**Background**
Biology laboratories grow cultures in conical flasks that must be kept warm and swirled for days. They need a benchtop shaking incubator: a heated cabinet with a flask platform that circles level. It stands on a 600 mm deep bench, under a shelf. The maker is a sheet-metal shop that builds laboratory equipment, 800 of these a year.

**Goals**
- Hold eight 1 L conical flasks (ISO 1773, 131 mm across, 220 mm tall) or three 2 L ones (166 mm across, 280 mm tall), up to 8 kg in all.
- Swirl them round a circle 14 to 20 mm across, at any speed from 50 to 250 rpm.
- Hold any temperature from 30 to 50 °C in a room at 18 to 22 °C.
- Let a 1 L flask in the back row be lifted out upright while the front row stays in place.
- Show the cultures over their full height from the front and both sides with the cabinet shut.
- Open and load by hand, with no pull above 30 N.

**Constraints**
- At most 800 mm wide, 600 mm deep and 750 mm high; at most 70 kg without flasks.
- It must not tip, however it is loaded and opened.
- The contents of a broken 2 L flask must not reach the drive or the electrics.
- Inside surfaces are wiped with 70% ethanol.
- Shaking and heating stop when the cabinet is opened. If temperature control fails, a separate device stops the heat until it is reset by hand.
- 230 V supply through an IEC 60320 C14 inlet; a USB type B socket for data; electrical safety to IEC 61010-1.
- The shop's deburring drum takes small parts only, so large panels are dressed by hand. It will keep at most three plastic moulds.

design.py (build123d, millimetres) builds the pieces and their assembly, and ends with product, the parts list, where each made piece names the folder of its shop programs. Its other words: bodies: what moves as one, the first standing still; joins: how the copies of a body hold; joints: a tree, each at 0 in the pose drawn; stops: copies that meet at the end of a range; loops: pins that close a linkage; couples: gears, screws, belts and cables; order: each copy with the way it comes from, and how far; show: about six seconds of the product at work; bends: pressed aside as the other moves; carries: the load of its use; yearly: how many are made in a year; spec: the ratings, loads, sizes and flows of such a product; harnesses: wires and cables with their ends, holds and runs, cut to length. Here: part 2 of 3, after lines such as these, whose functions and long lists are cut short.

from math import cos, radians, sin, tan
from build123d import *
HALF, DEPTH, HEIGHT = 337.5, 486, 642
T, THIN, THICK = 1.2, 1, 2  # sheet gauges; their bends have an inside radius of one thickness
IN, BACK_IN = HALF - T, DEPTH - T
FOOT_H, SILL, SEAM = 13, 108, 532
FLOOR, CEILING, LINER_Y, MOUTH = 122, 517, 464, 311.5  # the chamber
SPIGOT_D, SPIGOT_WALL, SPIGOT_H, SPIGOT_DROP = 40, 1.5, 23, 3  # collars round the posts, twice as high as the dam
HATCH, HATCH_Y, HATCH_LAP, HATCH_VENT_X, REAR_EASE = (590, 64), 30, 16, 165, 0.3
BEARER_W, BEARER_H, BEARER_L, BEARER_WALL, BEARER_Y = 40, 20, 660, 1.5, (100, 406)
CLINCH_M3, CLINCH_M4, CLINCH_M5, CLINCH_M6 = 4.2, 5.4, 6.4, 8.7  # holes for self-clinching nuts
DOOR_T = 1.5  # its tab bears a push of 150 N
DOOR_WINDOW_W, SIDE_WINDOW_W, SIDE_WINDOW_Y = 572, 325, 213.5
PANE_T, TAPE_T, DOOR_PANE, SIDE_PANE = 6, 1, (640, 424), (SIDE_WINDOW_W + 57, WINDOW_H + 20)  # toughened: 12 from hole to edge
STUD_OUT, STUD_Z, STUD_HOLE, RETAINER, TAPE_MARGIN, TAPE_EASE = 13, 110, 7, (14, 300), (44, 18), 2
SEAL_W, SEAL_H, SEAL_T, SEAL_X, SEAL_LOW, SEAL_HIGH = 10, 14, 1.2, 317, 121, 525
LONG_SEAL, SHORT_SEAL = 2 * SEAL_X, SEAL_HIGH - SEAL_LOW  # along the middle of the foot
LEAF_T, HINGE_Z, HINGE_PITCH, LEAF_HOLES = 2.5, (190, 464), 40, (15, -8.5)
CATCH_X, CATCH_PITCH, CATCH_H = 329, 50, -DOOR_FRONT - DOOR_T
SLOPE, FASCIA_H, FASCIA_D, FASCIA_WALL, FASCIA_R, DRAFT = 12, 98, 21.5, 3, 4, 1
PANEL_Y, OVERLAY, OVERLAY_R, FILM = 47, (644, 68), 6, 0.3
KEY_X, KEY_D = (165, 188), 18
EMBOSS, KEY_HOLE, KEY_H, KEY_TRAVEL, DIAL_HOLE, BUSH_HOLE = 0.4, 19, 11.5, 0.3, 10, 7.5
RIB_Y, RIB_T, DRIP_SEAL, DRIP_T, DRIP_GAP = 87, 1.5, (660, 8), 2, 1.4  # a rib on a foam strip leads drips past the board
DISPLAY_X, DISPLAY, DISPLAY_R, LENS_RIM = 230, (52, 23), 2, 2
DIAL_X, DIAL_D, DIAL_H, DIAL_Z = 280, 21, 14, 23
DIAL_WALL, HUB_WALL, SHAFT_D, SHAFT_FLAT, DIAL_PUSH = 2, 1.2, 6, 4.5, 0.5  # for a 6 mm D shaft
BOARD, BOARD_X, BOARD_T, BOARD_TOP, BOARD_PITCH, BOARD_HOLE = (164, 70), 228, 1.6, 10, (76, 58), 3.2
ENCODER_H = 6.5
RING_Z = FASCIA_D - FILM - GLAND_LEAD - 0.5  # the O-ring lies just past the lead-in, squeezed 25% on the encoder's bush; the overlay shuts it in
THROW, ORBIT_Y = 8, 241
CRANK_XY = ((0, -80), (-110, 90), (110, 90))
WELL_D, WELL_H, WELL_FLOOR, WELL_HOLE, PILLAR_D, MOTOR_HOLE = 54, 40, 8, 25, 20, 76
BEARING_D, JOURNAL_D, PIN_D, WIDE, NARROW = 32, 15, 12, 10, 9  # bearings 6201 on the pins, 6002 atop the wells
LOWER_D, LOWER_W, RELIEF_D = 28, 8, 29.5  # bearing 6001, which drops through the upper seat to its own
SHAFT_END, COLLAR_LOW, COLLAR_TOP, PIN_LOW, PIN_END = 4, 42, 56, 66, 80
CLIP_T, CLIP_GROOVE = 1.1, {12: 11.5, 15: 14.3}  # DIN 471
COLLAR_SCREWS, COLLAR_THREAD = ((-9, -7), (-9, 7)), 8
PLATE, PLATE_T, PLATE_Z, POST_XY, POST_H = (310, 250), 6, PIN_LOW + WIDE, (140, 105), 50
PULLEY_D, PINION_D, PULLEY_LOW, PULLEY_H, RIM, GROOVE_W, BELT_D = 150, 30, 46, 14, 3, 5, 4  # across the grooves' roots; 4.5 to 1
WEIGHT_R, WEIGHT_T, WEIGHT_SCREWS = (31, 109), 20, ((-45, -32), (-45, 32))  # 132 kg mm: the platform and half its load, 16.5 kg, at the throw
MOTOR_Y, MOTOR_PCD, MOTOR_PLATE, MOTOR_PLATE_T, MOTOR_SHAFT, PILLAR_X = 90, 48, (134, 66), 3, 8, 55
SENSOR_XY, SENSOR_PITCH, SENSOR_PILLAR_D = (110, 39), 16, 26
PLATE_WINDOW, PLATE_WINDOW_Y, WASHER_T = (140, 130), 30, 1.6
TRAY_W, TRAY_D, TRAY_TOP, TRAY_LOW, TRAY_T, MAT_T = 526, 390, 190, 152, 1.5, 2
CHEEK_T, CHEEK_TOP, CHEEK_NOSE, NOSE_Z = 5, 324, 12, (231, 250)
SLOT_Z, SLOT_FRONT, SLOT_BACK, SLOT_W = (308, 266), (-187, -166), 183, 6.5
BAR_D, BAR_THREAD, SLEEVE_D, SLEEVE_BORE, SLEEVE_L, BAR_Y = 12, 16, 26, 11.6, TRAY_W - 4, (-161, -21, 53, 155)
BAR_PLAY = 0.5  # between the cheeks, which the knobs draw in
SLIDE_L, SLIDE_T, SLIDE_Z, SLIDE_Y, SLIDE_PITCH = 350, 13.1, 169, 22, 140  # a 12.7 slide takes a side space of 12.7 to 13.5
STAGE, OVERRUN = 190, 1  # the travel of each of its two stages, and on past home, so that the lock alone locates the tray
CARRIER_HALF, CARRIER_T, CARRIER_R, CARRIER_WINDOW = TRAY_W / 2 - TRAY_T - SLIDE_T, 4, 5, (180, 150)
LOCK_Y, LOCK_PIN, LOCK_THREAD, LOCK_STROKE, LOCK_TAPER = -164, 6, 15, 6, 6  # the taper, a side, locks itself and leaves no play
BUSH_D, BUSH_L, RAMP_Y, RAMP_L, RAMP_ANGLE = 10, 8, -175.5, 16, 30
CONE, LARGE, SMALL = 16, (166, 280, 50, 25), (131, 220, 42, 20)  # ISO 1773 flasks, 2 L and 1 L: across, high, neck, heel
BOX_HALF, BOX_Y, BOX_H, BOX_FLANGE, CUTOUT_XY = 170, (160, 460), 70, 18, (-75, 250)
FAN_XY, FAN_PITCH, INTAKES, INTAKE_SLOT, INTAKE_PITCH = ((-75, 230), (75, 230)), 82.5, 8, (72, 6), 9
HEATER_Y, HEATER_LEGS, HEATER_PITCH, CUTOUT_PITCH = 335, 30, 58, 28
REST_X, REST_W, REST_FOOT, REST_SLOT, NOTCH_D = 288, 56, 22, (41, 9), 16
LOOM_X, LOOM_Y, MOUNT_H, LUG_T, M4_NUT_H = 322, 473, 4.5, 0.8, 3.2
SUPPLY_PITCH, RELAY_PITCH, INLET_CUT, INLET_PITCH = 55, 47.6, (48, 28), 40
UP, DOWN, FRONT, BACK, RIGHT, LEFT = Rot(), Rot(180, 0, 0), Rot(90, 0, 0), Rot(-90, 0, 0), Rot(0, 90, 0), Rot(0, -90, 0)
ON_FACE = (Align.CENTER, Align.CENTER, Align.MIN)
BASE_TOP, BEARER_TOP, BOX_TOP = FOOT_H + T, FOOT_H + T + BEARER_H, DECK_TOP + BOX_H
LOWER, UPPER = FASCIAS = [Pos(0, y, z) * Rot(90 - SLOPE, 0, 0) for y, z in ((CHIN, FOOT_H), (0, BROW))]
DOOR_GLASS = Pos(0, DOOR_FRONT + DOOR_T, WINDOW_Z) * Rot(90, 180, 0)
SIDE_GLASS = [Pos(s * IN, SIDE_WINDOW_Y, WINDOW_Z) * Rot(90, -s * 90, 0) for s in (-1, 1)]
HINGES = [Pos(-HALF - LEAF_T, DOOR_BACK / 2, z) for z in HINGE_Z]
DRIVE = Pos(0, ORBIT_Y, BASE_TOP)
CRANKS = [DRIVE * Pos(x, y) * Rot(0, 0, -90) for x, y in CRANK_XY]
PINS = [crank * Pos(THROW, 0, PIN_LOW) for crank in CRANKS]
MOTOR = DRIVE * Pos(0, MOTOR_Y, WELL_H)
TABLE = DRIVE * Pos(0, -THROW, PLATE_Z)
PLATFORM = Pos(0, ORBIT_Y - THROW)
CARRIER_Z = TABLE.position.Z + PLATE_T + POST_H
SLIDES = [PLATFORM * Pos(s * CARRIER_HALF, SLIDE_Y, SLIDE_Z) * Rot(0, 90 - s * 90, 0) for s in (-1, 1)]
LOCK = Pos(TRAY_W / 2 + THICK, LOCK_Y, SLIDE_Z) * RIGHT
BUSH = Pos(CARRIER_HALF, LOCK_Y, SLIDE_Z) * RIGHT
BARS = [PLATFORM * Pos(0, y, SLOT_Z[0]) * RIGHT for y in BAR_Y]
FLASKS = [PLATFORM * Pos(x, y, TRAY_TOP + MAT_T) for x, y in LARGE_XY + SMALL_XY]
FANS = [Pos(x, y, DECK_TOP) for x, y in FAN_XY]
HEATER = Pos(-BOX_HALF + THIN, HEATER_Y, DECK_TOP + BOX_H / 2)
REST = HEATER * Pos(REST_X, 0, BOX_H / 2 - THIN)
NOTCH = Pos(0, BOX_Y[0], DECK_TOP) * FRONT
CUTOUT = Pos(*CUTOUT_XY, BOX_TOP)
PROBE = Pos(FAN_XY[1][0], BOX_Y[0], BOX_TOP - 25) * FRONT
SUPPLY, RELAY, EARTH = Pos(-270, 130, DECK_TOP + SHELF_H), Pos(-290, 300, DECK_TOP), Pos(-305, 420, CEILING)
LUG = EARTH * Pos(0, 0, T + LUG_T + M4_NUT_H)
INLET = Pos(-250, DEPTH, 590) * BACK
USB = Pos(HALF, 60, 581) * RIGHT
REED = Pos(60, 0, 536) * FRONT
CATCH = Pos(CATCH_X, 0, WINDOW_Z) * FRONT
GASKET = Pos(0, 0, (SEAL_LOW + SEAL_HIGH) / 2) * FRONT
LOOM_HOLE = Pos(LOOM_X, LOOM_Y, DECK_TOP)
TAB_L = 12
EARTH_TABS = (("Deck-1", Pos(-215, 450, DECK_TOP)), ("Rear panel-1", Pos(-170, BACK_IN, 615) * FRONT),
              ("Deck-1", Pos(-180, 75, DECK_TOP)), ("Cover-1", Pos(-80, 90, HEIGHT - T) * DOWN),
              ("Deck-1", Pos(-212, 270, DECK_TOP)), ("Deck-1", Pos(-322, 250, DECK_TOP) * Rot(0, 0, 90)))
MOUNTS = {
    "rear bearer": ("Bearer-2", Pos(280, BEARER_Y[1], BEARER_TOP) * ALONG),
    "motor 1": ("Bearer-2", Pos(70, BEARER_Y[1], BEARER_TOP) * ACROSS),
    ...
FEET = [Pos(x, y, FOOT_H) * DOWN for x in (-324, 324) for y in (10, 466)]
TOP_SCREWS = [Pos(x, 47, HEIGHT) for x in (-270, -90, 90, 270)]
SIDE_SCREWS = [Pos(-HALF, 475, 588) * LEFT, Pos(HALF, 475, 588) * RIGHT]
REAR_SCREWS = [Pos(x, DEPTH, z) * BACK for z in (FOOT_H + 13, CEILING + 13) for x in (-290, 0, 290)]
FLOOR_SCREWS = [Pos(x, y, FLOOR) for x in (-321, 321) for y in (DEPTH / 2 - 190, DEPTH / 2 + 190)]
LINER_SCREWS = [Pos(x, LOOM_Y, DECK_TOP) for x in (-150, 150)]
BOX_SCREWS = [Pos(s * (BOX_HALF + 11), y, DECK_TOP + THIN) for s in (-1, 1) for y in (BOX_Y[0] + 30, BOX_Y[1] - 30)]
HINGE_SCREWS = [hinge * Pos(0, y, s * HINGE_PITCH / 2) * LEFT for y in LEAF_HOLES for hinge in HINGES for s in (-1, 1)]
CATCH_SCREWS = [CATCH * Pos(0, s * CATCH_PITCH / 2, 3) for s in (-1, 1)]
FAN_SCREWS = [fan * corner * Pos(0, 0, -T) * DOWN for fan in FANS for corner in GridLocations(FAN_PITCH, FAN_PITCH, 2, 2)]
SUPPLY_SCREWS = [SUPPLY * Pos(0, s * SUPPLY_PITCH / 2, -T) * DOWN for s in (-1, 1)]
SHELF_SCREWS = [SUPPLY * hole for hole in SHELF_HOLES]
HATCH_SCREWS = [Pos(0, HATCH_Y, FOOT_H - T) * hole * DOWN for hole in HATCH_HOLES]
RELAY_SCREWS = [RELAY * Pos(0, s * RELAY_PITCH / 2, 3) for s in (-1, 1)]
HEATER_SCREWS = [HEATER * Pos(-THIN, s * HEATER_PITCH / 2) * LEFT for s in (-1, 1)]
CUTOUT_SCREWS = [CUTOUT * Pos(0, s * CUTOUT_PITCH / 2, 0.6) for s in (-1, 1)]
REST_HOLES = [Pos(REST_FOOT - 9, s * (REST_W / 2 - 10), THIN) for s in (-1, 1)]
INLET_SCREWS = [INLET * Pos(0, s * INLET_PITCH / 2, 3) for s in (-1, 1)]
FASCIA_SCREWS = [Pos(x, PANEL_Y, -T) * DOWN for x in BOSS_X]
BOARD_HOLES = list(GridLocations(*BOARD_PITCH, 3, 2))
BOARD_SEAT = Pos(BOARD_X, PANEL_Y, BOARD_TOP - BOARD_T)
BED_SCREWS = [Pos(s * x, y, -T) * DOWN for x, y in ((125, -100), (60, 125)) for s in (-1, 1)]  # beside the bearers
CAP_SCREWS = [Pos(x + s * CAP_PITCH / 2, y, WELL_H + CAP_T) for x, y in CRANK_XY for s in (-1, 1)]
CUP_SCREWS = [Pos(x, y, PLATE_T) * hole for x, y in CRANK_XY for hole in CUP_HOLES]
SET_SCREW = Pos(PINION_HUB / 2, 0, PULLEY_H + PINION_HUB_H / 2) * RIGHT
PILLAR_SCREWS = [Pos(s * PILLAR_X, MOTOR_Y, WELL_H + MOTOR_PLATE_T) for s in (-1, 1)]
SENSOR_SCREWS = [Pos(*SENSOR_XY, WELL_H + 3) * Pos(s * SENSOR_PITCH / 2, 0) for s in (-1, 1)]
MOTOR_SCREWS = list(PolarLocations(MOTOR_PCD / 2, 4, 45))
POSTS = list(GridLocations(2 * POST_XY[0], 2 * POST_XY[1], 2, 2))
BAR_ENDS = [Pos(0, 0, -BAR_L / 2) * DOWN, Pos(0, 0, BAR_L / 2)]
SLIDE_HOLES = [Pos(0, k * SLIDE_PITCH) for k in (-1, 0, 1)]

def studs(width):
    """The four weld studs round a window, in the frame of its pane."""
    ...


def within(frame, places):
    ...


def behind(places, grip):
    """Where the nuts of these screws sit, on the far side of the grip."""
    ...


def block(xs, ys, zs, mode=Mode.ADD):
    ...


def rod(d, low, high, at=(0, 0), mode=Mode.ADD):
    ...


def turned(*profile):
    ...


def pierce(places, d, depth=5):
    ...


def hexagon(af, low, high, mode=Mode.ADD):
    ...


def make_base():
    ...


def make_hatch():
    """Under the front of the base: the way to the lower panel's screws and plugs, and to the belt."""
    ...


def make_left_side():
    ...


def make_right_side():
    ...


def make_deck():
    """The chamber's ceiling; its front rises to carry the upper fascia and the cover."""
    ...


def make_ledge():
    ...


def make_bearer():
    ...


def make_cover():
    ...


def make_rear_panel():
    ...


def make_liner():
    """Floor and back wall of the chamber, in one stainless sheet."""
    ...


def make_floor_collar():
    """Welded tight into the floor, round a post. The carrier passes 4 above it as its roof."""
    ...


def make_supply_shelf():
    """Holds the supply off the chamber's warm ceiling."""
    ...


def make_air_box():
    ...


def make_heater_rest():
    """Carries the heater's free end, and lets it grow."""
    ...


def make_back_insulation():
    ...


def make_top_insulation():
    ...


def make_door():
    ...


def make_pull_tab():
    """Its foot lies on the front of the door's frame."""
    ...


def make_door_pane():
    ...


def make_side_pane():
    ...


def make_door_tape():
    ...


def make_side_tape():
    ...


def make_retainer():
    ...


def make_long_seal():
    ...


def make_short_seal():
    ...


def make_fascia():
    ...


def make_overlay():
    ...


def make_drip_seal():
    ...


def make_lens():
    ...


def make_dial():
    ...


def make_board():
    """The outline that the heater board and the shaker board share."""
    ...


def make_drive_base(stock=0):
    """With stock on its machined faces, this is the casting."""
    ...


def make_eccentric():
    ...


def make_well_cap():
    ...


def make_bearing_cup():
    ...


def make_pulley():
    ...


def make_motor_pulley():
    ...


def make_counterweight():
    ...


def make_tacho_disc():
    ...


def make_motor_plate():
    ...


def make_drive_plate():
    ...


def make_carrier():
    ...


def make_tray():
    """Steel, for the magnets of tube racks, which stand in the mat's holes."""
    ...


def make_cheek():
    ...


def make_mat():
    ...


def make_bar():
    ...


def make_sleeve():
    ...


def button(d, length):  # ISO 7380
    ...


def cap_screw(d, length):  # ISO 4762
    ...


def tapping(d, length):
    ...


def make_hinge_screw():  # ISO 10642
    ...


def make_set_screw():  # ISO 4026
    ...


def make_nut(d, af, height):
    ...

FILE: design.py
def make_lock_nut():  # ISO 10511
    with BuildPart() as nut:
        hexagon(7, 0, M4_NUT_H)
        rod(6.6, M4_NUT_H, 5)
        Hole(2)
    return nut.part


def make_bolt():  # ISO 4017
    with BuildPart() as bolt:
        hexagon(10, 0, 4)
        rod(6, -12, 0)
    return bolt.part


def make_clinch_nut(d, shank, body, height):
    with BuildPart() as nut:
        rod(shank, -0.9, 0)
        rod(body, 0, height)
        Hole(d / 2)
    return nut.part


def make_ring(outside, bore, height):
    with BuildPart() as ring:
        rod(outside, 0, height)
        if bore:
            Hole(bore / 2)
    return ring.part


def make_weld_stud():
    with BuildPart() as stud:
        rod(6, 0, 0.8)
        rod(4, 0, 15)
    return stud.part


def make_circlip(d):
    with BuildPart() as clip:
        rod(d + 3.4, 0.05, CLIP_T - 0.05)
        Hole(CLIP_GROOVE[d] / 2)
        block((0, d), (-1, 1), (0, CLIP_T), Mode.SUBTRACT)
    return clip.part


def make_foot():
    with BuildPart() as foot:
        Cone(10, 9, FOOT_H, align=ON_FACE)
        fillet(foot.edges().sort_by(Axis.Z)[-1], 2)
        rod(5, -8, 0)
    return foot.part


def make_grommet(hole, bore, rim, lip, sheet):
    with BuildPart() as grommet:
        turned((bore / 2, -sheet - lip), (rim / 2, -sheet - lip), (rim / 2, -sheet), (hole / 2, -sheet), (hole / 2, 0), (rim / 2, 0), (rim / 2, lip), (bore / 2, lip))
    return grommet.part


def make_edge_grommet():
    with BuildPart() as grommet:
        add(make_grommet(NOTCH_D, 8, NOTCH_D + 4, 1.5, THIN))
        split(bisect_by=Plane.ZX)
    return grommet.part


def make_hinge_leaf(moving):
    y = LEAF_HOLES[moving]
    with BuildPart() as leaf:
        block((0, LEAF_T), (-15, -3) if moving else (3, 24), (-30, 30))
        for low, high in ((-9.9, 9.9),) if moving else ((-30, -10), (10, 30)):
            rod(5.4, low, high)
            block((0, LEAF_T), (0, y), (low, high))
        rod(3.1 if moving else 3, -10, 10, mode=Mode.SUBTRACT if moving else Mode.ADD)
        with Locations(*[Pos(0, y, s * HINGE_PITCH / 2) * LEFT for s in (-1, 1)]):
            CounterSinkHole(1.7, 3.36, 3, 90)
    return leaf.part


def make_catch():
    with BuildPart() as catch:
        block((-5, 5), (-30, 30), (0, 3))
        block((-5, 5), (-20, 20), (0, CATCH_H))
        add(make_catch_magnet(), mode=Mode.SUBTRACT)
        pierce(GridLocations(0, CATCH_PITCH, 1, 2), 3.4)
    return catch.part


def make_catch_magnet():
    with BuildPart() as magnet:
        block((-4, 4), (-18, 18), (CATCH_H - 6, CATCH_H))
    return magnet.part


def make_reed_switch():
    with BuildPart() as reed:
        rod(10, 0, 1.5)
        rod(8, -28, 0)
    return reed.part


def make_usb_socket():
    with BuildPart() as socket:
        rod(20, -22, 0)
        rod(25, 0, 4)
        rod(21, 4, 19)
        chamfer(socket.edges().sort_by(Axis.Z)[-1], 2)
        with Locations((0, 0, 8)), PolarLocations(11.5, 10):  # the cap's grip
            Cylinder(1.8, 11, align=ON_FACE, mode=Mode.SUBTRACT)
    return socket.part


def make_display():
    with BuildPart() as display:
        Box(50.3, 19, 8, align=ON_FACE)
    return display.part


def make_key_switch():
    with BuildPart() as switch:
        Box(12, 12, 4, align=ON_FACE)
        rod(7.1, 1, 4, mode=Mode.SUBTRACT)
    return switch.part


def make_key():
    with BuildPart() as key:
        rod(7, 1 + KEY_TRAVEL, KEY_H)
        fillet(key.edges().sort_by(Axis.Z)[-1], 1)
    return key.part


def make_o_ring():
    with BuildPart() as ring:
        Torus(4.5, 1)
    return ring.part


def make_encoder():
    with BuildPart() as encoder:
        Box(12, 12, ENCODER_H, align=ON_FACE)
        rod(7, ENCODER_H, 11.5)
        rod(SHAFT_D + 0.1, 1 - DIAL_PUSH, 11.5, mode=Mode.SUBTRACT)
    return encoder.part


def make_encoder_shaft():
    top = DIAL_Z + DIAL_H - DIAL_WALL - BOARD_TOP
    with BuildPart() as shaft:
        rod(SHAFT_D, 1, top)
        block((SHAFT_FLAT - SHAFT_D / 2, SHAFT_D), (-SHAFT_D, SHAFT_D), (12, top), Mode.SUBTRACT)
    return shaft.part


def make_motor():
    with BuildPart() as motor:
        rod(60, -37, 0)
        rod(21.8, 0, 2)
        rod(MOTOR_SHAFT + 0.1, -30, 2, mode=Mode.SUBTRACT)
        pierce(MOTOR_SCREWS, 4, 7)
    return motor.part


def make_motor_shaft():
    with BuildPart() as shaft:
        rod(MOTOR_SHAFT, -30, 30)
        block((MOTOR_SHAFT / 2 - 0.5, MOTOR_SHAFT), (-4, 4), (15, 30), Mode.SUBTRACT)
    return shaft.part


def make_belt():
    large, small, span = (PULLEY_D + BELT_D) / 2, (PINION_D + BELT_D) / 2, MOTOR_Y - CRANK_XY[0][1]
    lean = (large - small) / span
    (a, b), (c, d) = ([(s * r * (1 - lean**2) ** 0.5, y + r * lean) for s in (-1, 1)] for r, y in ((large, 0), (small, span)))
    with BuildPart() as belt:
        with BuildLine() as loop:
            ThreePointArc(a, (0, -large), b)
            Line(b, d)
            ThreePointArc(d, (0, span + small), c)
            Line(c, a)
        with BuildSketch(Plane(loop.line @ 0, x_dir=(0, 0, 1), z_dir=loop.line % 0)):
            Circle(BELT_D / 2)
        sweep(path=loop.line)
    return belt.part


def make_tacho_sensor():
    gap = COLLAR_TOP - WELL_H
    with BuildPart() as sensor:
        block((-11, 11), (-5, 5), (0, 3))
        block((-4, 4), (-5, 5), (0, gap + 7))
        block((-4, 4), (5, 20), (gap - 6, gap + 7))
        block((-4, 4), (5, 20), (gap - 1.5, gap + 2.5), Mode.SUBTRACT)
        pierce(GridLocations(SENSOR_PITCH, 0, 2, 1), 3.4)
    return sensor.part


def make_post():
    with BuildPart() as post:
        hexagon(13, 0, POST_H)
        rod(6, -8, 0)
        pierce([Pos(0, 0, POST_H)], 6, 14)
    return post.part


def make_slide_rail():
    run, end = (-SLIDE_L / 2, SLIDE_L / 2), 10 - SLIDE_L / 2
    with BuildPart() as rail:
        block((0, 10.5), run, (-17.5, 17.5))
        block((4, 8.4), run, (-15.1, 15.1), Mode.SUBTRACT)
        block((8, 11), run, (-13.6, 13.6), Mode.SUBTRACT)
        block((4, 5.4), (end, end + 10), (10, 13))  # the stop
        pierce([hole * RIGHT for hole in SLIDE_HOLES], 4)
    return rail.part


def make_slide_middle():
    run, end = (-SLIDE_L / 2, SLIDE_L / 2), 10 - SLIDE_L / 2
    with BuildPart() as middle:
        block((4.1, 8.3), run, (-15, 15))
        block((8.3, 11.5), run, (-13.5, 13.5))
        block((6, 9.4), run, (-9.6, 9.6), Mode.SUBTRACT)
        block((9, 12), run, (-7.6, 7.6), Mode.SUBTRACT)
        block((4, 5.6), (end, end + 10 + STAGE), (9.8, 13.2), Mode.SUBTRACT)
        block((6, 7.4), (end, end + 10), (5, 8))  # the stop, which a lever frees
    return middle.part


def make_slide_runner():
    run, end = (-SLIDE_L / 2, SLIDE_L / 2), 10 - SLIDE_L / 2
    with BuildPart() as runner:
        block((6.1, 9.3), run, (-9.5, 9.5))
        block((9.3, SLIDE_T), run, (-7.5, 7.5))
        block((6, 7.6), (end - OVERRUN, end + 10 + STAGE), (4.8, 8.2), Mode.SUBTRACT)
        pierce([hole * RIGHT for hole in SLIDE_HOLES], 4, SLIDE_T)
    return runner.part


def make_lock_body():
    with BuildPart() as body:
        rod(10, -LOCK_THREAD, 0)
        hexagon(12, 0, 5)
        rod(LOCK_PIN + 0.05, -LOCK_THREAD, 5, mode=Mode.SUBTRACT)
    return body.part


def taper(depth):
    """The radius of the lock's cone, so far beyond the plunger's body."""
    return LOCK_PIN / 2 - depth * tan(radians(LOCK_TAPER))


def make_lock_pin():
    tip, r = -LOCK_THREAD - LOCK_STROKE, LOCK_PIN / 2
    with BuildPart() as pin:
        turned((0, tip), (taper(LOCK_STROKE) - 0.6, tip), (taper(LOCK_STROKE - 0.6), tip + 0.6), (r, -LOCK_THREAD), (r, 5), (6, 5), (6, 12), (10, 15), (10, 19), (8, 21), (0, 21))
    return pin.part


def make_lock_bush():
    gap, r = LOCK.position.X - LOCK_THREAD - CARRIER_HALF, (BUSH_D + 0.02) / 2
    with BuildPart() as bush:
        turned((taper(gap) + 0.6, 0), (r, 0), (r, -CARRIER_T), (r + 1.5, -CARRIER_T), (r + 1.5, -BUSH_L), (taper(gap + BUSH_L), -BUSH_L), (taper(gap + 0.6), -0.6))
    return bush.part


def make_hand_knob():
    with BuildPart() as knob:
        with BuildSketch(Plane.XY.offset(7)) as star:
            Circle(12.5)
            with PolarLocations(14, 6):
                Circle(4, mode=Mode.SUBTRACT)
            fillet(star.vertices(), 1.5)
        extrude(amount=9)
        rod(13, 0, 7)
        rod(6, -14, 0)
    return knob.part


def make_flask(across, high, neck, heel, wall=2):
    corner = across / 2 - heel + heel / tan(radians(45 - CONE / 2))
    with BuildPart() as flask:
        for t, mode in ((0, Mode.ADD), (wall, Mode.SUBTRACT)):
            r, foot = neck / 2 - t, corner - t / tan(radians(45 - CONE / 2))
            with BuildSketch(Plane.XZ) as section:
                Polygon((0, t), (foot, t), (r, t + (foot - r) / tan(radians(CONE))), (r, high), (0, high), align=None)
                fillet(section.vertices().sort_by(Axis.X)[-1], heel - t)
            revolve(axis=Axis.Z, mode=mode)
        with Locations((0, 0, high - 2.5)):
            Torus(neck / 2 + 0.2, 2.6)
    return flask.part


def make_fan():
    with BuildPart() as fan:
        with BuildSketch():
            RectangleRounded(92, 92, 5)
            Circle(44.5, mode=Mode.SUBTRACT)
        extrude(amount=25)
        rod(34, 2, 25)
        with Locations((0, 0, 24)), PolarLocations(30, 4, 45):
            Box(32, 4, 2)
        with Locations((0, 0, 12)), PolarLocations(28, 7):
            Box(27, 17, 1.2, rotation=(40, 0, 0))
        pierce(GridLocations(FAN_PITCH, FAN_PITCH, 2, 2), 3.8, 25)
    return fan.part


def make_heater():
    with BuildPart() as heater:
        block((0, 4), (-36, 36), (-15, 15))
        block((-TAB_L, 0), (-0.4, 0.4), (-3.15, 3.15))  # earth tab
        with BuildLine() as hairpin:
            FilletPolyline((-12, -HEATER_LEGS / 2), (300, -HEATER_LEGS / 2), (300, HEATER_LEGS / 2), (-12, HEATER_LEGS / 2), radius=HEATER_LEGS / 2 - 1)
        with BuildSketch(Plane(hairpin.line @ 0, z_dir=(1, 0, 0))):
            Circle(4)
        sweep(path=hairpin.line)
        with Locations((160, 0)), GridLocations(12, 0, 21, 1):
            Box(0.6, 56, 26)
        pierce([Pos(0, s * HEATER_PITCH / 2) * LEFT for s in (-1, 1)], 4)
    return heater.part


def make_cutout():
    with BuildPart() as cutout:
        with BuildSketch():
            SlotOverall(CUTOUT_PITCH + 8, 12, rotation=90)
        extrude(amount=0.6)
        rod(16, -4, 13)
        rod(3, 13, 18)  # reset button
        pierce(GridLocations(0, CUTOUT_PITCH, 1, 2), 3.2)
    return cutout.part


def make_probe():
    with BuildPart() as probe:
        hexagon(10, 0, 10)
        rod(6, -8, 0)
        rod(4, -60, -8)
    return probe.part


def make_supply():
    with BuildPart() as supply:
        block((-48.5, 48.5), (-49.5, 37.5), (0, 30))
        block((-48.5, 48.5), (37.5, 49.5), (0, 20))  # terminals, under their cover
        pierce(GridLocations(0, SUPPLY_PITCH, 1, 2), 3, 6)
    return supply.part


def make_relay():
    with BuildPart() as relay:
        Box(45, 58, 23, align=ON_FACE)
        for s in (-1, 1):
            block((-6, 6), (s * 18, s * 29), (3, 23), Mode.SUBTRACT)
        pierce(GridLocations(0, RELAY_PITCH, 1, 2), 4.5)
    return relay.part


def make_inlet():
    """IEC 60320 C14, with a fuse drawer and a switch."""
    with BuildPart() as inlet:
        with BuildSketch():
            RectangleRounded(58, 32, 3)
            SlotCenterToCenter(INLET_PITCH, 9, rotation=90)
        extrude(amount=3)
        with BuildSketch():
            RectangleRounded(*[size - 0.4 for size in INLET_CUT], 2)
        extrude(amount=-24)
        block((-22, 2.5), (-8.2, 8.2), (-14, 3), Mode.SUBTRACT)
        for x, y, tip in ((-16.75, 2, -2), (-9.75, -2, 1), (-2.75, 2, -2)):
            block((x - 1, x + 1), (y - 2, y + 2), (-14, tip))
        block((11, 22), (-9, 9), (3, 5))
        pierce(GridLocations(0, INLET_PITCH, 1, 2), 3.4)
    return inlet.part


def make_earth_lug():
    with BuildPart() as lug:
        rod(8, 0, LUG_T)
        block((-2, 2), (-8, 0), (0, LUG_T))
        with Locations(Pos(0, -7, 2) * FRONT):
            Cylinder(3, 10, align=ON_FACE)
        Hole(2.15)
    return lug.part


def make_earth_tab():
    with BuildPart() as tab:
        rod(8, 0, 1.5)
        Box(6.3, 0.8, TAB_L, align=ON_FACE)
    return tab.part


def make_tie_mount():
    with BuildPart() as mount:
        Box(19, 19, 1.5, align=ON_FACE)
        Box(10, 8, MOUNT_H, align=ON_FACE)
        block((-2, 2), (-4, 4), (1.5, 3), Mode.SUBTRACT)
    return mount.part


if __name__ == "__main__":
    m3_nut, m4_nut = make_clinch_nut(3, CLINCH_M3, 6.3, 1.5), make_clinch_nut(4, CLINCH_M4, 7.9, 2)
    m4x8, m4x6, m3x6 = button(4, 8), button(4, 6), button(3, 6)
    board, plain_nut, retained = make_board(), make_nut(4, 7, M4_NUT_H), TAPE_T + PANE_T
    glazing = [(DOOR_GLASS, DOOR_WINDOW_W)] + [(glass, SIDE_WINDOW_W) for glass in SIDE_GLASS]
    all_studs = [glass * stud for glass, width in glazing for stud in studs(width)]
    keys = [face * Pos(x, PANEL_Y, BOARD_TOP) for face in FASCIAS for x in KEY_X]
    dials = [face * Pos(DIAL_X, PANEL_Y, BOARD_TOP) for face in FASCIAS]
    lower_seats, upper_seats = ([crank * Pos(0, 0, z) for crank in CRANKS] for z in (WELL_FLOOR, WELL_H - NARROW))
    pinion, pulley = MOTOR * Pos(0, 0, PULLEY_LOW - WELL_H), CRANKS[0] * Pos(0, 0, PULLEY_LOW)

    def copied(piece, places):
        return [place * piece for place in places]

    assembly = Compound(children=[
        make_base(),  # Base-1
        make_left_side(),  # Left side-1
        make_right_side(),  # Right side-1
        make_deck(),  # Deck-1
        *copied(make_ledge(), [Pos(s * IN, DEPTH / 2, FLOOR - THIN) * Rot(0, 0, 90 - s * 90) for s in (-1, 1)]),  # Ledge
        *copied(make_bearer(), [Pos(0, y, BASE_TOP + BEARER_H / 2) for y in BEARER_Y]),  # Bearer
        make_cover(),  # Cover-1
        make_rear_panel(),  # Rear panel-1
        Pos(0, HATCH_Y, FOOT_H - T) * make_hatch(),  # Hatch-1
        *copied(m4x6, HATCH_SCREWS),  # Hatch screw
        *copied(m4_nut, behind(HATCH_SCREWS, 2 * T)),  # Hatch nut
        make_liner(),  # Liner-1
        make_air_box(),  # Air box-1
        Pos(0, LINER_Y + THIN, (FLOOR + CEILING) / 2) * BACK * make_back_insulation(),  # Back insulation-1
        Pos(0, sum(BOX_Y) / 2, BOX_TOP) * make_top_insulation(),  # Top insulation-1
        *copied(make_foot(), FEET),  # Foot
        *copied(make_clinch_nut(5, CLINCH_M5, 8.7, 2), behind(FEET, T)),  # Foot nut
        *copied(m4x6, TOP_SCREWS + SIDE_SCREWS),  # Cover screw
        *copied(m4_nut, behind(TOP_SCREWS, 2 * T) + behind(SIDE_SCREWS, 2 * T + REAR_EASE)),  # Cover nut
        *copied(m4x6, REAR_SCREWS),  # Rear screw
        *copied(m4_nut, behind(REAR_SCREWS, 2 * T)),  # Rear nut
        *copied(m4x6, FLOOR_SCREWS + LINER_SCREWS + BOX_SCREWS + SHELF_SCREWS),  # Panel screw
        *copied(m4_nut, behind(FLOOR_SCREWS + LINER_SCREWS + BOX_SCREWS, T + THIN) + behind(SHELF_SCREWS, 2 * T) + behind(RELAY_SCREWS, 3 + T)),  # Panel nut
        *copied(make_floor_collar(), within(Pos(0, ORBIT_Y, FLOOR - SPIGOT_DROP + SPIGOT_H / 2), POSTS)),  # Floor collar
        LOOM_HOLE * make_grommet(10, 6.5, 12, 1.5, T),  # Loom grommet-1

        make_door(),  # Door-1
        make_pull_tab(),  # Pull tab-1
        DOOR_GLASS * make_door_tape(),  # Door tape-1
        DOOR_GLASS * Pos(0, 0, TAPE_T) * make_door_pane(),  # Door pane-1
        *copied(make_side_tape(), SIDE_GLASS),  # Side tape
        *copied(make_side_pane(), [glass * Pos(0, 0, TAPE_T) for glass in SIDE_GLASS]),  # Side pane
        *copied(make_retainer(), [glass * Pos(s * (width / 2 + STUD_OUT), 0, retained) for glass, width in glazing for s in (-1, 1)]),  # Retainer
        *copied(make_weld_stud(), all_studs),  # Window stud
        *copied(make_lock_nut(), [place * Pos(0, 0, retained + T) for place in all_studs]),  # Window nut
        *copied(make_long_seal(), [GASKET * Rot(0, 0, turn) * Pos(0, SHORT_SEAL / 2) for turn in (180, 0)]),  # Long seal
        *copied(make_short_seal(), [GASKET * Rot(0, 0, turn) * Pos(0, SEAL_X) for turn in (90, -90)]),  # Short seal
        *copied(make_hinge_leaf(False), HINGES),  # Case hinge
        *copied(make_hinge_leaf(True), HINGES),  # Door hinge
        *copied(make_hinge_screw(), HINGE_SCREWS),  # Hinge screw
        *copied(m3_nut, behind(HINGE_SCREWS[:4], LEAF_T + T) + behind(HINGE_SCREWS[4:], LEAF_T + DOOR_T)),  # Hinge nut
        *copied(m3_nut, behind(CATCH_SCREWS, 3 + T)),  # Catch nut
        CATCH * make_catch(),  # Catch housing-1
        CATCH * make_catch_magnet(),  # Catch magnet-1
        *copied(m3x6, CATCH_SCREWS),  # Catch screw
        REED * make_reed_switch(),  # Reed switch-1
        REED * Pos(0, 0, -T) * DOWN * make_nut(8, 13, 4),  # Reed nut-1
        REED * Pos(0, -1, CATCH_H - retained - 3) * make_ring(8, 0, 3),  # Door magnet-1

        *copied(make_fascia(), FASCIAS),  # Fascia
        *copied(make_overlay(), [face * Pos(0, PANEL_Y, FASCIA_D - FILM) for face in FASCIAS]),  # Overlay
        *copied(make_lens(), [face * Pos(DISPLAY_X, PANEL_Y, FASCIA_D - FILM - THIN) for face in FASCIAS]),  # Lens
        LOWER * Pos(0, RIB_Y) * make_drip_seal(),  # Drip seal-1
        LOWER * BOARD_SEAT * board,  # Shaker board-1
        UPPER * BOARD_SEAT * board,  # Heater board-1
        *copied(make_display(), [face * Pos(DISPLAY_X, PANEL_Y, BOARD_TOP) for face in FASCIAS]),  # LED display
        *copied(make_key_switch(), keys),  # Key switch
        *copied(make_key(), keys),  # Key
        *copied(make_encoder(), dials),  # Encoder
        *copied(make_encoder_shaft(), dials),  # Encoder shaft
        *copied(make_o_ring(), [face * Pos(DIAL_X, PANEL_Y, RING_Z) for face in FASCIAS]),  # Encoder seal
        *copied(make_dial(), [face * Pos(DIAL_X, PANEL_Y, DIAL_Z) for face in FASCIAS]),  # Dial
        *copied(tapping(2.9, 9.5), [face * BOARD_SEAT * hole * DOWN for face in FASCIAS for hole in BOARD_HOLES]),  # Board screw
        *copied(tapping(3.5, 13), within(LOWER, FASCIA_SCREWS) + within(UPPER, FASCIA_SCREWS)),  # Fascia screw

        DRIVE * make_drive_base(),  # Drive base-1
        *copied(button(6, 12), within(DRIVE, BED_SCREWS)),  # Bed screw
        *copied(make_eccentric(), CRANKS),  # Eccentric
        *copied(make_ring(LOWER_D, 17.7, LOWER_W), lower_seats),  # Lower bearing outer
        *copied(make_ring(17.1, PIN_D, LOWER_W), lower_seats),  # Lower bearing inner
        *copied(make_ring(BEARING_D, 21, NARROW), upper_seats),  # Upper bearing outer
        *copied(make_ring(20.4, JOURNAL_D, NARROW), upper_seats),  # Upper bearing inner
        *copied(make_ring(BEARING_D, 19, WIDE), PINS),  # Pin bearing outer
        *copied(make_ring(18.4, PIN_D, WIDE), PINS),  # Pin bearing inner
        *copied(make_circlip(JOURNAL_D), [place * Pos(0, 0, -CLIP_T) for place in upper_seats]),  # Journal circlip
        *copied(make_circlip(PIN_D), [pin * Pos(0, 0, WIDE) for pin in PINS]),  # Pin circlip
        *copied(make_well_cap(), [DRIVE * Pos(x, y, WELL_H) for x, y in CRANK_XY]),  # Well cap
        *copied(m4x8, within(DRIVE, CAP_SCREWS)),  # Well screw
        pulley * make_pulley(),  # Pulley-1
        *copied(button(4, 10), [pulley * Pos(x, y, PULLEY_H) for x, y in COLLAR_SCREWS]),  # Pulley screw
        pulley * Pos(0, 0, -WEIGHT_T) * make_counterweight(),  # Counterweight-1
        *copied(cap_screw(6, 25), [pulley * Pos(x, y, PULLEY_H) for x, y in WEIGHT_SCREWS]),  # Weight screw
        CRANKS[2] * Pos(0, 0, COLLAR_TOP) * make_tacho_disc(),  # Tacho disc-1
        *copied(m4x6, [CRANKS[2] * Pos(x, y, COLLAR_TOP + THIN) for x, y in COLLAR_SCREWS]),  # Disc screw
        DRIVE * Pos(*SENSOR_XY, WELL_H) * make_tacho_sensor(),  # Tacho sensor-1
        *copied(cap_screw(3, 8), within(DRIVE, SENSOR_SCREWS)),  # Sensor screw
        MOTOR * make_motor(),  # Motor-1
        MOTOR * make_motor_shaft(),  # Motor shaft-1
        MOTOR * make_motor_plate(),  # Motor plate-1
        *copied(m4x8, within(MOTOR * Pos(0, 0, MOTOR_PLATE_T), MOTOR_SCREWS)),  # Motor screw
        *copied(make_ring(12, 6.4, WASHER_T), within(DRIVE, PILLAR_SCREWS)),  # Tension washer
        *copied(make_bolt(), within(DRIVE * Pos(0, 0, WASHER_T), PILLAR_SCREWS)),  # Tension screw
        pinion * make_motor_pulley(),  # Motor pulley-1
        pinion * SET_SCREW * Pos(0, 0, 0.5) * make_set_screw(),  # Set screw-1
        DRIVE * Pos(*CRANK_XY[0], PULLEY_LOW + PULLEY_H / 2) * make_belt(),  # Belt-1
        *copied(make_bearing_cup(), [TABLE * Pos(x, y, -WIDE) for x, y in CRANK_XY]),  # Bearing cup
        TABLE * make_drive_plate(),  # Drive plate-1
        *copied(cap_screw(5, 16), within(TABLE, CUP_SCREWS)),  # Cup screw
        *copied(make_post(), within(TABLE * Pos(0, 0, PLATE_T), POSTS)),  # Post

        PLATFORM * make_carrier(),  # Carrier-1
        *copied(cap_screw(6, 16), within(PLATFORM * Pos(0, 0, CARRIER_Z + CARRIER_T), POSTS)),  # Carrier screw
        *copied(make_slide_rail(), SLIDES),  # Slide rail
        *copied(make_slide_middle(), SLIDES),  # Slide middle
        *copied(make_slide_runner(), SLIDES),  # Slide runner
        *copied(m4x8, [slide * hole * Pos(-CARRIER_T, 0) * LEFT for slide in SLIDES for hole in SLIDE_HOLES]),  # Rail screw
        *copied(button(4, 12), [slide * hole * Pos(SLIDE_T + TRAY_T + CHEEK_T, 0) * RIGHT for slide in SLIDES for hole in SLIDE_HOLES]),  # Cheek screw
        PLATFORM * make_tray(),  # Tray-1
        *copied(make_cheek(), [PLATFORM * Pos(s * (TRAY_W + CHEEK_T) / 2, 0) for s in (-1, 1)]),  # Cheek
        PLATFORM * Pos(0, 0, TRAY_TOP) * make_mat(),  # Mat-1
        PLATFORM * LOCK * Pos(0, 0, -THICK) * make_ring(20, 10.5, THICK),  # Lock washer-1
        PLATFORM * LOCK * make_lock_body(),  # Lock body-1
        PLATFORM * LOCK * make_lock_pin(),  # Lock pin-1
        PLATFORM * LOCK * Pos(0, 0, -THICK - TRAY_T) * DOWN * make_nut(10, 17, 8),  # Lock nut-1
        PLATFORM * BUSH * make_lock_bush(),  # Lock bush-1
        *copied(make_bar(), BARS),  # Bar
        *copied(make_sleeve(), BARS),  # Sleeve
        *copied(make_hand_knob(), [bar * end * Pos(0, 0, BAR_PLAY / 2 + CHEEK_T) for bar in BARS for end in BAR_ENDS]),  # Hand knob
        *copied(make_flask(*LARGE), FLASKS[:2]),  # Large flask
        *copied(make_flask(*SMALL), FLASKS[2:]),  # Small flask

        *copied(make_fan(), FANS),  # Fan
        *copied(tapping(4.8, 13), FAN_SCREWS),  # Fan screw
        HEATER * make_heater(),  # Heater-1
        *copied(m4x6, HEATER_SCREWS),  # Heater screw
        CUTOUT * make_cutout(),  # Thermal cut-out-1
        REST * make_heater_rest(),  # Heater rest-1
        *copied(m3x6, CUTOUT_SCREWS + within(REST, REST_HOLES)),  # Box screw
        *copied(m3_nut, behind(CUTOUT_SCREWS, 0.6 + THIN) + behind(within(REST, REST_HOLES), 2 * THIN)),  # Box nut
        NOTCH * make_edge_grommet(),  # Edge grommet-1
        PROBE * make_probe(),  # Temperature probe-1
        PROBE * Pos(0, 0, -THIN) * DOWN * make_clinch_nut(6, CLINCH_M6, 11, 4),  # Probe nut-1
        SUPPLY * make_supply_shelf(),  # Supply shelf-1
        SUPPLY * make_supply(),  # Power supply-1
        *copied(m3x6, SUPPLY_SCREWS),  # Supply screw
        RELAY * make_relay(),  # Heater relay-1
        *copied(m4x8, RELAY_SCREWS),  # Relay screw
        INLET * make_inlet(),  # Mains inlet-1
        *copied(m3x6, INLET_SCREWS),  # Inlet screw
        *copied(m3_nut, behind(INLET_SCREWS, 3 + T)),  # Inlet nut
        *copied(make_earth_tab(), [place for _, place in EARTH_TABS]),  # Earth tab
        EARTH * make_ring(4, 0, 15),  # Earth stud-1
        *copied(make_ring(8, 4.3, LUG_T), [EARTH * Pos(0, 0, T), LUG * Pos(0, 0, LUG_T)]),  # Toothed washer
        *copied(plain_nut, [EARTH * Pos(0, 0, T + LUG_T), LUG * Pos(0, 0, 2 * LUG_T)]),  # Earth nut
        LUG * make_earth_lug(),  # Earth lug-1
        USB * make_usb_socket(),  # USB socket-1
        USB * Pos(0, 0, -T) * DOWN * make_nut(20, 24, 5),  # USB nut-1

        *copied(make_tie_mount(), [place for _, place in MOUNTS.values()]),  # Tie mount
    ])


def n(name, *numbers):
    """Copies of a piece: n("Foot", 1, 2) is Foot-1 and Foot-2."""
    return [f"{name}-{k}" for k in numbers]


def every(name, count, first=1):
    return n(name, *range(first, first + count))


def one(*names):
    return [f"{name}-1" for name in names]


def at(place):
    return list(place.position)


def way(place):
    return list(place.z_axis.direction)


def put(copies, side, travel=30):
    return {"put": copies, "from": way(side), "travel": travel}


def carry(copies, *path):
    return {"put": copies, "path": path}


def group(name, first, *steps):
    return {"group": name, "steps": [{"put": first}, *steps]}


def joined(copies, to, how):
    return [[copy, to, how] for copy in copies]


def made(material, finish, *names, **more):
    return {name: {"folder": name.lower().replace(" ", "_"), "material": material, "finish": finish, **more} for name in names}


def bought(what, *names, **more):
    return {name: {"bought": what, **more} for name in names}


def thread(male, d, pitch, start, end):
    return {"male": male, "d": d, "pitch": pitch, "from": start, "to": end}


def tapped(places, d, pitch, depth):
    return [thread(False, d, pitch, at(place), at(place * Pos(0, 0, -depth))) for place in places]


def stem(d, pitch, length):
    return [thread(True, d, pitch, [0, 0, 0], [0, 0, -length])]


WHITE, BLACK, ZINC, SMOKED = "#f0f1ed paint", "black plastic", "zinc steel", "smoked clear acrylic"
SLIDE = "three-member ball slide 35 x 12.7 x 350, 380 travel, lever disconnect, 45 kg a pair"
PLUNGER = "indexing plunger M10 x 1, conical pin 6, spring 10 to 20 N"
SIDES, FLASK_COPIES = ("Left side-1", "Right side-1"), every("Large flask", 2) + every("Small flask", 5)
CRANK_BODIES, BOARDS = ("crank", "left idler", "right idler"), one("Shaker board", "Heater board")
OPEN = {"door": 120, "lock": LOCK_STROKE}
DRAWER = ("left slide", "right slide", "tray")  # the middle members, and the runners in them
OUT = {**OPEN, **dict.fromkeys(DRAWER, STAGE)}
FRONT_GAP, MIDDLE_GAP = (BAR_Y[k + 1] - BAR_Y[k] - SLEEVE_D for k in (0, 1))
BAR_RANGE = [(SLOT_FRONT[0] - BAR_Y[0], FRONT_GAP), (-FRONT_GAP, MIDDLE_GAP), (-MIDDLE_GAP, 0), (0, SLOT_BACK - BAR_Y[3])]

PIECES = {
    **made("steel DC01", WHITE, "Base", "Left side", "Right side", "Deck", "Ledge", "Cover", "Rear panel", "Hatch", "Door", "Pull tab", "Tray"),
    **made("polycarbonate", "clear", "Cheek"),
    **made("mild steel S235", WHITE, "Bearer"),
    **made("stainless steel 304", "stainless steel", "Liner", "Floor collar", "Air box", "Heater rest", "Retainer", "Tacho disc"),
    **made("aluminium 5052-H32", "aluminium", "Carrier"),
    **made("steel DC01", ZINC, "Well cap", "Motor plate", "Supply shelf"),
    **made("mild steel S235", ZINC, "Drive plate", "Counterweight"),
    **made("cast iron", "grey paint", "Drive base"),
    **made("steel C45", "blackened steel", "Eccentric"),
    **made("aluminium 6061-T6", "aluminium", "Bearing cup", "Pulley", "Motor pulley", "Bar"),
    **made("acrylic", SMOKED, "Lens"),
    **made("ABS", "#f0f1ed plastic", "Fascia"),
    **made("ABS", BLACK, "Dial"),
    **made("PET", "#1d50e8 plastic", "Overlay", flexible=True),
    **made("rubber EPDM", "black rubber", "Mat", "Long seal", "Short seal"),
    **made("foam", "black foam", "Sleeve", "Drip seal", "Door tape", "Side tape"),  # EPDM sponge, and PE foam for the tapes
    **made("foam", "light grey foam", "Back insulation", "Top insulation"),  # melamine foam
    **made("FR4", "green", "Shaker board", "Heater board"),
    **bought("ISO7380 M4x6", "Cover screw", "Rear screw", "Hatch screw", finish="blackened steel"),
    **bought("ISO7380 M4x8", "Relay screw", finish="stainless steel"),
    **bought("ISO7380 M4x6", "Panel screw", finish="stainless steel"),
    **bought("ISO7380 M3x6", "Catch screw", "Supply screw", "Box screw", "Inlet screw", finish="stainless steel"),
    **bought("ISO7380 M4x6 with locking patch", "Disc screw", "Heater screw", finish="stainless steel"),
    **bought("ISO7380 M4x8 with locking patch", "Well screw", "Motor screw", "Rail screw", finish="stainless steel"),
    **bought("ISO7380 M4x10 with locking patch", "Pulley screw", finish="stainless steel"),
    **bought("ISO7380 M4x12 with locking patch", "Cheek screw", finish="stainless steel"),
    **bought("ISO7380 M6x12 with locking patch", "Bed screw"),
    **bought("ISO4017 M6x12 with locking patch", "Tension screw"),  # a spanner reaches them from the back, under the drive plate
    **bought("ISO7089 M6", "Tension washer"),
    **bought("ISO7089 M10", "Lock washer", finish="stainless steel"),
    **bought("toughened glass pane 640 x 424 x 6, ground edges, four 7 mm holes at 598 x 220", "Door pane", material="toughened glass", finish="clear", grams=4070),
    **bought("toughened glass pane 382 x 352 x 6, ground edges, four 7 mm holes at 351 x 220", "Side pane", material="toughened glass", finish="clear", grams=2015),
    **bought("ISO4762 M6x16 with locking patch", "Carrier screw", finish="stainless steel"),
    **bought("ISO4762 M6x25 with locking patch", "Weight screw"),
    **bought("ISO4762 M5x16 with locking patch", "Cup screw"),
    **bought("ISO4762 M3x8 with locking patch", "Sensor screw"),
    **bought("ISO4026 M4x8 with locking patch", "Set screw"),
    **bought("ISO10642 M3x6", "Hinge screw"),
    **bought("TAPPING 2.9x9.5", "Board screw"),
    **bought("TAPPING 3.5x13", "Fascia screw"),
    **bought("TAPPING 4.8x13", "Fan screw"),
    **bought("CLINCH M4", "Cover nut", "Rear nut", "Hatch nut", "Panel nut"),
    **bought("CLINCH M5", "Foot nut"),
    **bought("CLINCH M6", "Probe nut"),
    **bought("CLINCH M3", "Hinge nut", "Catch nut", "Box nut", "Inlet nut"),
    **bought("STUD M4x15", "Earth stud"),
    **bought("weld stud ISO 13918 PT M4 x 15", "Window stud", material="mild steel S235", finish="steel", threads=[thread(True, 4, 0.7, [0, 0, 1], [0, 0, 15])]),
    **bought("ISO10511 M4", "Window nut"),
    **bought("ISO4032 M4", "Earth nut"),
    **bought("toothed lock washer DIN 6798 A 4.3", "Toothed washer", material="spring steel", finish=ZINC),
    **bought("weld-on earth tab 6.3", "Earth tab", material="mild steel S235", finish="copper"),
    **bought("crimp ring terminal M4, 1.5 to 2.5 mm2", "Earth lug", material="copper", finish=ZINC),
    **bought("ISO4035 M8x1", "Reed nut"),  # with a fine thread it is ISO 8675
    **bought("weld nut DIN 929 M10 x 1", "Lock nut", material="mild steel S235", finish="steel", threads=tapped([Pos(0, 0, 8)], 10, 1, 8)),
    **bought("ORING 7x2", "Encoder seal"),
    **bought("MAGNET 8x3", "Door magnet"),
    **bought("ball bearing 6001-2RS C3", "Lower bearing outer", "Lower bearing inner", material="bearing steel 100Cr6", finish="steel"),
    **bought("ball bearing 6201-2RS C3", "Pin bearing outer", "Pin bearing inner", material="bearing steel 100Cr6", finish="steel"),
    **bought("ball bearing 6002-2RS C3", "Upper bearing outer", "Upper bearing inner", material="bearing steel 100Cr6", finish="steel"),
    **bought("circlip DIN 471 15 x 1", "Journal circlip", material="spring steel", flexible=True),
    **bought("circlip DIN 471 12 x 1", "Pin circlip", material="spring steel", flexible=True),
    **bought("rubber foot 20 x 13 with M5 stud", "Foot", material="rubber NR", finish="black rubber", threads=stem(5, 0.8, 8)),  # its stud is steel
    **bought("open grommet 10 / 6.5", "Loom grommet", material="rubber EPDM", finish="black rubber"),
    **bought("slide-in edge grommet 16 / 8", "Edge grommet", material="silicone", finish="black rubber"),
    **bought("butt hinge 60 x 39", "Case hinge", "Door hinge", material="stainless steel 304", finish="stainless steel"),
    **bought("magnetic catch 25 N", "Catch housing", finish=BLACK, grams=9),
    **bought("magnetic catch 25 N", "Catch magnet", finish="nickel", grams=13),
    **bought("reed switch M8, with leads", "Reed switch", finish=BLACK, grams=6, threads=stem(8, 1, 28)),
    **bought("LED display, four digits 0.56 in, white", "LED display", finish="dark grey plastic", grams=8),
    **bought("tactile switch 12 x 12 x 11.5, 1.6 N", "Key switch", "Key", finish=BLACK, grams=1.5),
    **bought("sealed rotary encoder 11 mm, 24 detents, push switch, 6 mm D shaft", "Encoder", "Encoder shaft", finish=ZINC, grams=3),
    **bought("brushless motor 24 V 40 W 1500 rpm, built-in driver", "Motor", finish="aluminium", grams=450, threads=tapped(MOTOR_SCREWS, 4, 0.7, 7)),
    **bought("brushless motor 24 V 40 W 1500 rpm, built-in driver", "Motor shaft", finish="steel", grams=25),
    **bought("round belt 4, polyurethane 85 A, welded to 608 long", "Belt", material="TPU", finish="green rubber"),  # stretched 8%, it keeps its own tension, 30 N
    **bought("slotted optical sensor 5 V, with leads", "Tacho sensor", finish=BLACK, grams=4),
    **bought("hexagon spacer M6 x 50, male-female, with locking patch", "Post", material="stainless steel 304", finish="stainless steel", threads=stem(6, 1, 8) + tapped([Pos(0, 0, POST_H)], 6, 1, 14)),
    **bought(SLIDE, "Slide rail", finish="stainless steel", grams=220, threads=tapped([hole * LEFT for hole in SLIDE_HOLES], 4, 0.7, 4)),
    **bought(SLIDE, "Slide middle", finish="stainless steel", grams=170),
    **bought(SLIDE, "Slide runner", finish="stainless steel", grams=110, threads=tapped([hole * Pos(SLIDE_T, 0) * RIGHT for hole in SLIDE_HOLES], 4, 0.7, 7)),
    **bought(PLUNGER, "Lock body", finish="stainless steel", grams=9, threads=stem(10, 1, LOCK_THREAD)),
    **bought(PLUNGER, "Lock pin", finish=BLACK, grams=10),
    **bought("hardened guide bush 10 x 8 with collar, conical bore for pin 6", "Lock bush", material="stainless steel 420", finish="stainless steel"),
    **bought("star knob DIN 6336, 25 across, M6 x 14", "Hand knob", finish=BLACK, grams=10, threads=stem(6, 1, 14)),
    **bought("conical flask ISO 1773, 2 L", "Large flask", material="borosilicate glass 3.3", finish="clear", prop=True),
    **bought("conical flask ISO 1773, 1 L", "Small flask", material="borosilicate glass 3.3", finish="clear", prop=True),
    **bought("fan 92 x 25, 24 V 3 W, 80 C", "Fan", finish=BLACK, grams=95),
    **bought("finned heater 230 V 400 W, with earth tab", "Heater", material="stainless steel 304", finish="stainless steel", grams=380, threads=tapped([Pos(0, s * HEATER_PITCH / 2) * LEFT for s in (-1, 1)], 4, 0.7, 4)),
    **bought("bimetal thermostat cut-out 70 C, manual reset, 250 V 10 A", "Thermal cut-out", finish=BLACK, grams=5),
    **bought("Pt1000 temperature sensor M6, with leads", "Temperature probe", finish="stainless steel", grams=10, threads=stem(6, 1, 8)),
    **bought("enclosed power supply 230 V to 24 V, 75 W", "Power supply", finish="aluminium", grams=300, threads=tapped([hole * DOWN for hole in GridLocations(0, SUPPLY_PITCH, 1, 2)], 3, 0.5, 6)),
    **bought("solid-state relay 230 V 10 A, 5 V control", "Heater relay", finish=BLACK, grams=90),
    **bought("mains inlet IEC C14 with switch and fuse T3.15 A", "Mains inlet", finish=BLACK, grams=35),
    **bought("USB-B panel socket M20 with screw cap and lead", "USB socket", finish=BLACK, grams=18, threads=stem(20, 1, 22)),
    **bought("self-adhesive cable tie mount 19 x 19", "Tie mount", material="PA6", finish="white plastic"),
    **bought("panel nut M20 x 1", "USB nut", finish=BLACK, grams=2, threads=tapped([Pos(0, 0, 5)], 20, 1, 5)),
}

BODIES = {
    "frame": [],
    "door": one("Door", "Pull tab", "Door tape", "Door pane", "Door magnet") + every("Retainer", 2) + every("Window stud", 4) + every("Window nut", 4) + every("Door hinge", 2) + every("Hinge screw", 4, 5) + every("Hinge nut", 4, 5),
    "rotor": one("Motor shaft", "Motor pulley", "Set screw"),
    **{body: [f"{name}-{k}" for name in ("Eccentric", "Lower bearing inner", "Upper bearing inner", "Pin bearing inner", "Journal circlip", "Pin circlip")] for k, body in enumerate(CRANK_BODIES, 1)},
    "table": one("Drive plate", "Carrier", "Lock bush") + every("Bearing cup", 3) + every("Pin bearing outer", 3) + every("Cup screw", 9) + every("Post", 4) + every("Carrier screw", 4) + every("Slide rail", 2) + every("Rail screw", 6),
    "left slide": n("Slide middle", 1),
    "right slide": n("Slide middle", 2),
    "tray": one("Tray", "Mat", "Lock body", "Lock nut", "Lock washer") + every("Cheek", 2) + every("Slide runner", 2) + every("Cheek screw", 6) + FLASK_COPIES[3:],
    "lock": one("Lock pin"),
    **{f"bar {k}": n("Bar", k) + n("Sleeve", k) for k in range(1, 5)},
    **{f"knob {k}": n("Hand knob", k) for k in range(1, 9)},
    **{f"flask {k}": [copy] for k, copy in enumerate(FLASK_COPIES[:3], 1)},
    **{f"key {k}": n("Key", k) for k in range(1, 5)},
    **{f"dial {k}": n("Dial", k) + n("Encoder shaft", k) for k in (1, 2)},
}
BODIES["crank"] += one("Pulley", "Counterweight") + every("Pulley screw", 2) + every("Weight screw", 2)
BODIES["right idler"] += one("Tacho disc") + every("Disc screw", 2)

# A bead of silicone closes the seams of the chamber and of the air box, and beds the floor's screws; it holds nothing and is not drawn
JOINS = [
    *(join for k, side in enumerate(SIDES, 1) for join in joined(["Base-1", "Deck-1", f"Ledge-{k}"], side, "weld")),  # spot welds
    *joined(every("Bearer", 2), "Base-1", "weld"),  # stitch welds
    *joined(every("Foot nut", 4) + every("Rear nut", 3) + every("Hatch nut", 6), "Base-1", "press"),
    *joined(every("Cover nut", 4) + every("Rear nut", 3, 4) + every("Panel nut", 8, 7) + one("Earth stud"), "Deck-1", "press"),
    *joined(every("Hinge nut", 4), "Left side-1", "press"),
    *joined(every("Hinge nut", 4, 5), "Door-1", "press"),
    *joined(every("Catch nut", 2), "Right side-1", "press"),
    *joined(one("Probe nut") + n("Box nut", 1, 2), "Air box-1", "press"),
    *joined(n("Box nut", 3, 4), "Heater rest-1", "press"),
    ["Edge grommet-1", "Air box-1", "glue"],  # bedded in that silicone, with the leads
    *([f"Earth tab-{k}", panel, "weld"] for k, (panel, _) in enumerate(EARTH_TABS, 1)),  # stud welds, kept free of powder
    *joined(n("Panel nut", 1, 2), "Ledge-1", "press"),
    *joined(n("Panel nut", 3, 4), "Ledge-2", "press"),
    *joined(n("Panel nut", 5, 6), "Liner-1", "press"),
    *joined(n("Cover nut", 5, 6) + every("Inlet nut", 2), "Rear panel-1", "press"),
    *(join for k, panel in enumerate(("Door-1", *SIDES)) for join in joined(every("Window stud", 4, 1 + 4 * k), panel, "weld")),  # stud welds
    ["Pull tab-1", "Door-1", "weld"],  # spot welds, above and below the catch
    *joined(one("Door", "Door pane"), "Door tape-1", "glue"),
    *(join for k, side in enumerate(SIDES, 1) for join in joined([side, f"Side pane-{k}"], f"Side tape-{k}", "glue") + [[f"Short seal-{k}", side, "glue"]]),
    ["Long seal-1", "Liner-1", "glue"], ["Long seal-2", "Deck-1", "glue"], ["Door magnet-1", "Door pane-1", "glue"],
    ["Back insulation-1", "Liner-1", "glue"], ["Top insulation-1", "Air box-1", "glue"], ["Mat-1", "Tray-1", "glue"], ["Drip seal-1", "Base-1", "glue"],
    ["Lock nut-1", "Tray-1", "weld"], ["Lock bush-1", "Carrier-1", "press"],
    *([f"Tie mount-{k}", panel, "glue"] for k, (panel, _) in enumerate(MOUNTS.values(), 1)),
    *joined(every("Floor collar", 4), "Liner-1", "weld"), ["Loom grommet-1", "Deck-1", "snap"],
    *(join for k in (1, 2) for join in joined([f"Overlay-{k}", f"Lens-{k}"], f"Fascia-{k}", "glue") + [[f"Dial-{k}", f"Encoder shaft-{k}", "press"]]),
    *(join for k, board in enumerate(BOARDS, 1) for join in joined([f"LED display-{k}", f"Encoder-{k}", *n("Key switch", 2 * k - 1, 2 * k)], board, "solder")),
    *joined(every("Lower bearing outer", 3) + every("Upper bearing outer", 3), "Drive base-1", "press"),
    *([f"{seat} bearing inner-{k}", f"Eccentric-{k}", how] for seat, how in (("Lower", "glue"), ("Upper", "press"), ("Pin", "press")) for k in (1, 2, 3)),
    *([f"{seat} circlip-{k}", f"Eccentric-{k}", "snap"] for seat in ("Journal", "Pin") for k in (1, 2, 3)),
    *([f"Pin bearing outer-{k}", f"Bearing cup-{k}", "press"] for k in (1, 2, 3)),
    *([f"Sleeve-{k}", f"Bar-{k}", "press"] for k in range(1, 5)),
    *joined(FLASK_COPIES[3:], "Mat-1", "rests"),  # with the tray out, the back row rises 135, upright, and comes forward over the bars; it has no joint
]


def joint(name, kind, on, moves, place, **more):
    return {"name": name, "type": kind, "on": on, "moves": moves, "at": at(place), "axis": way(place), **more}
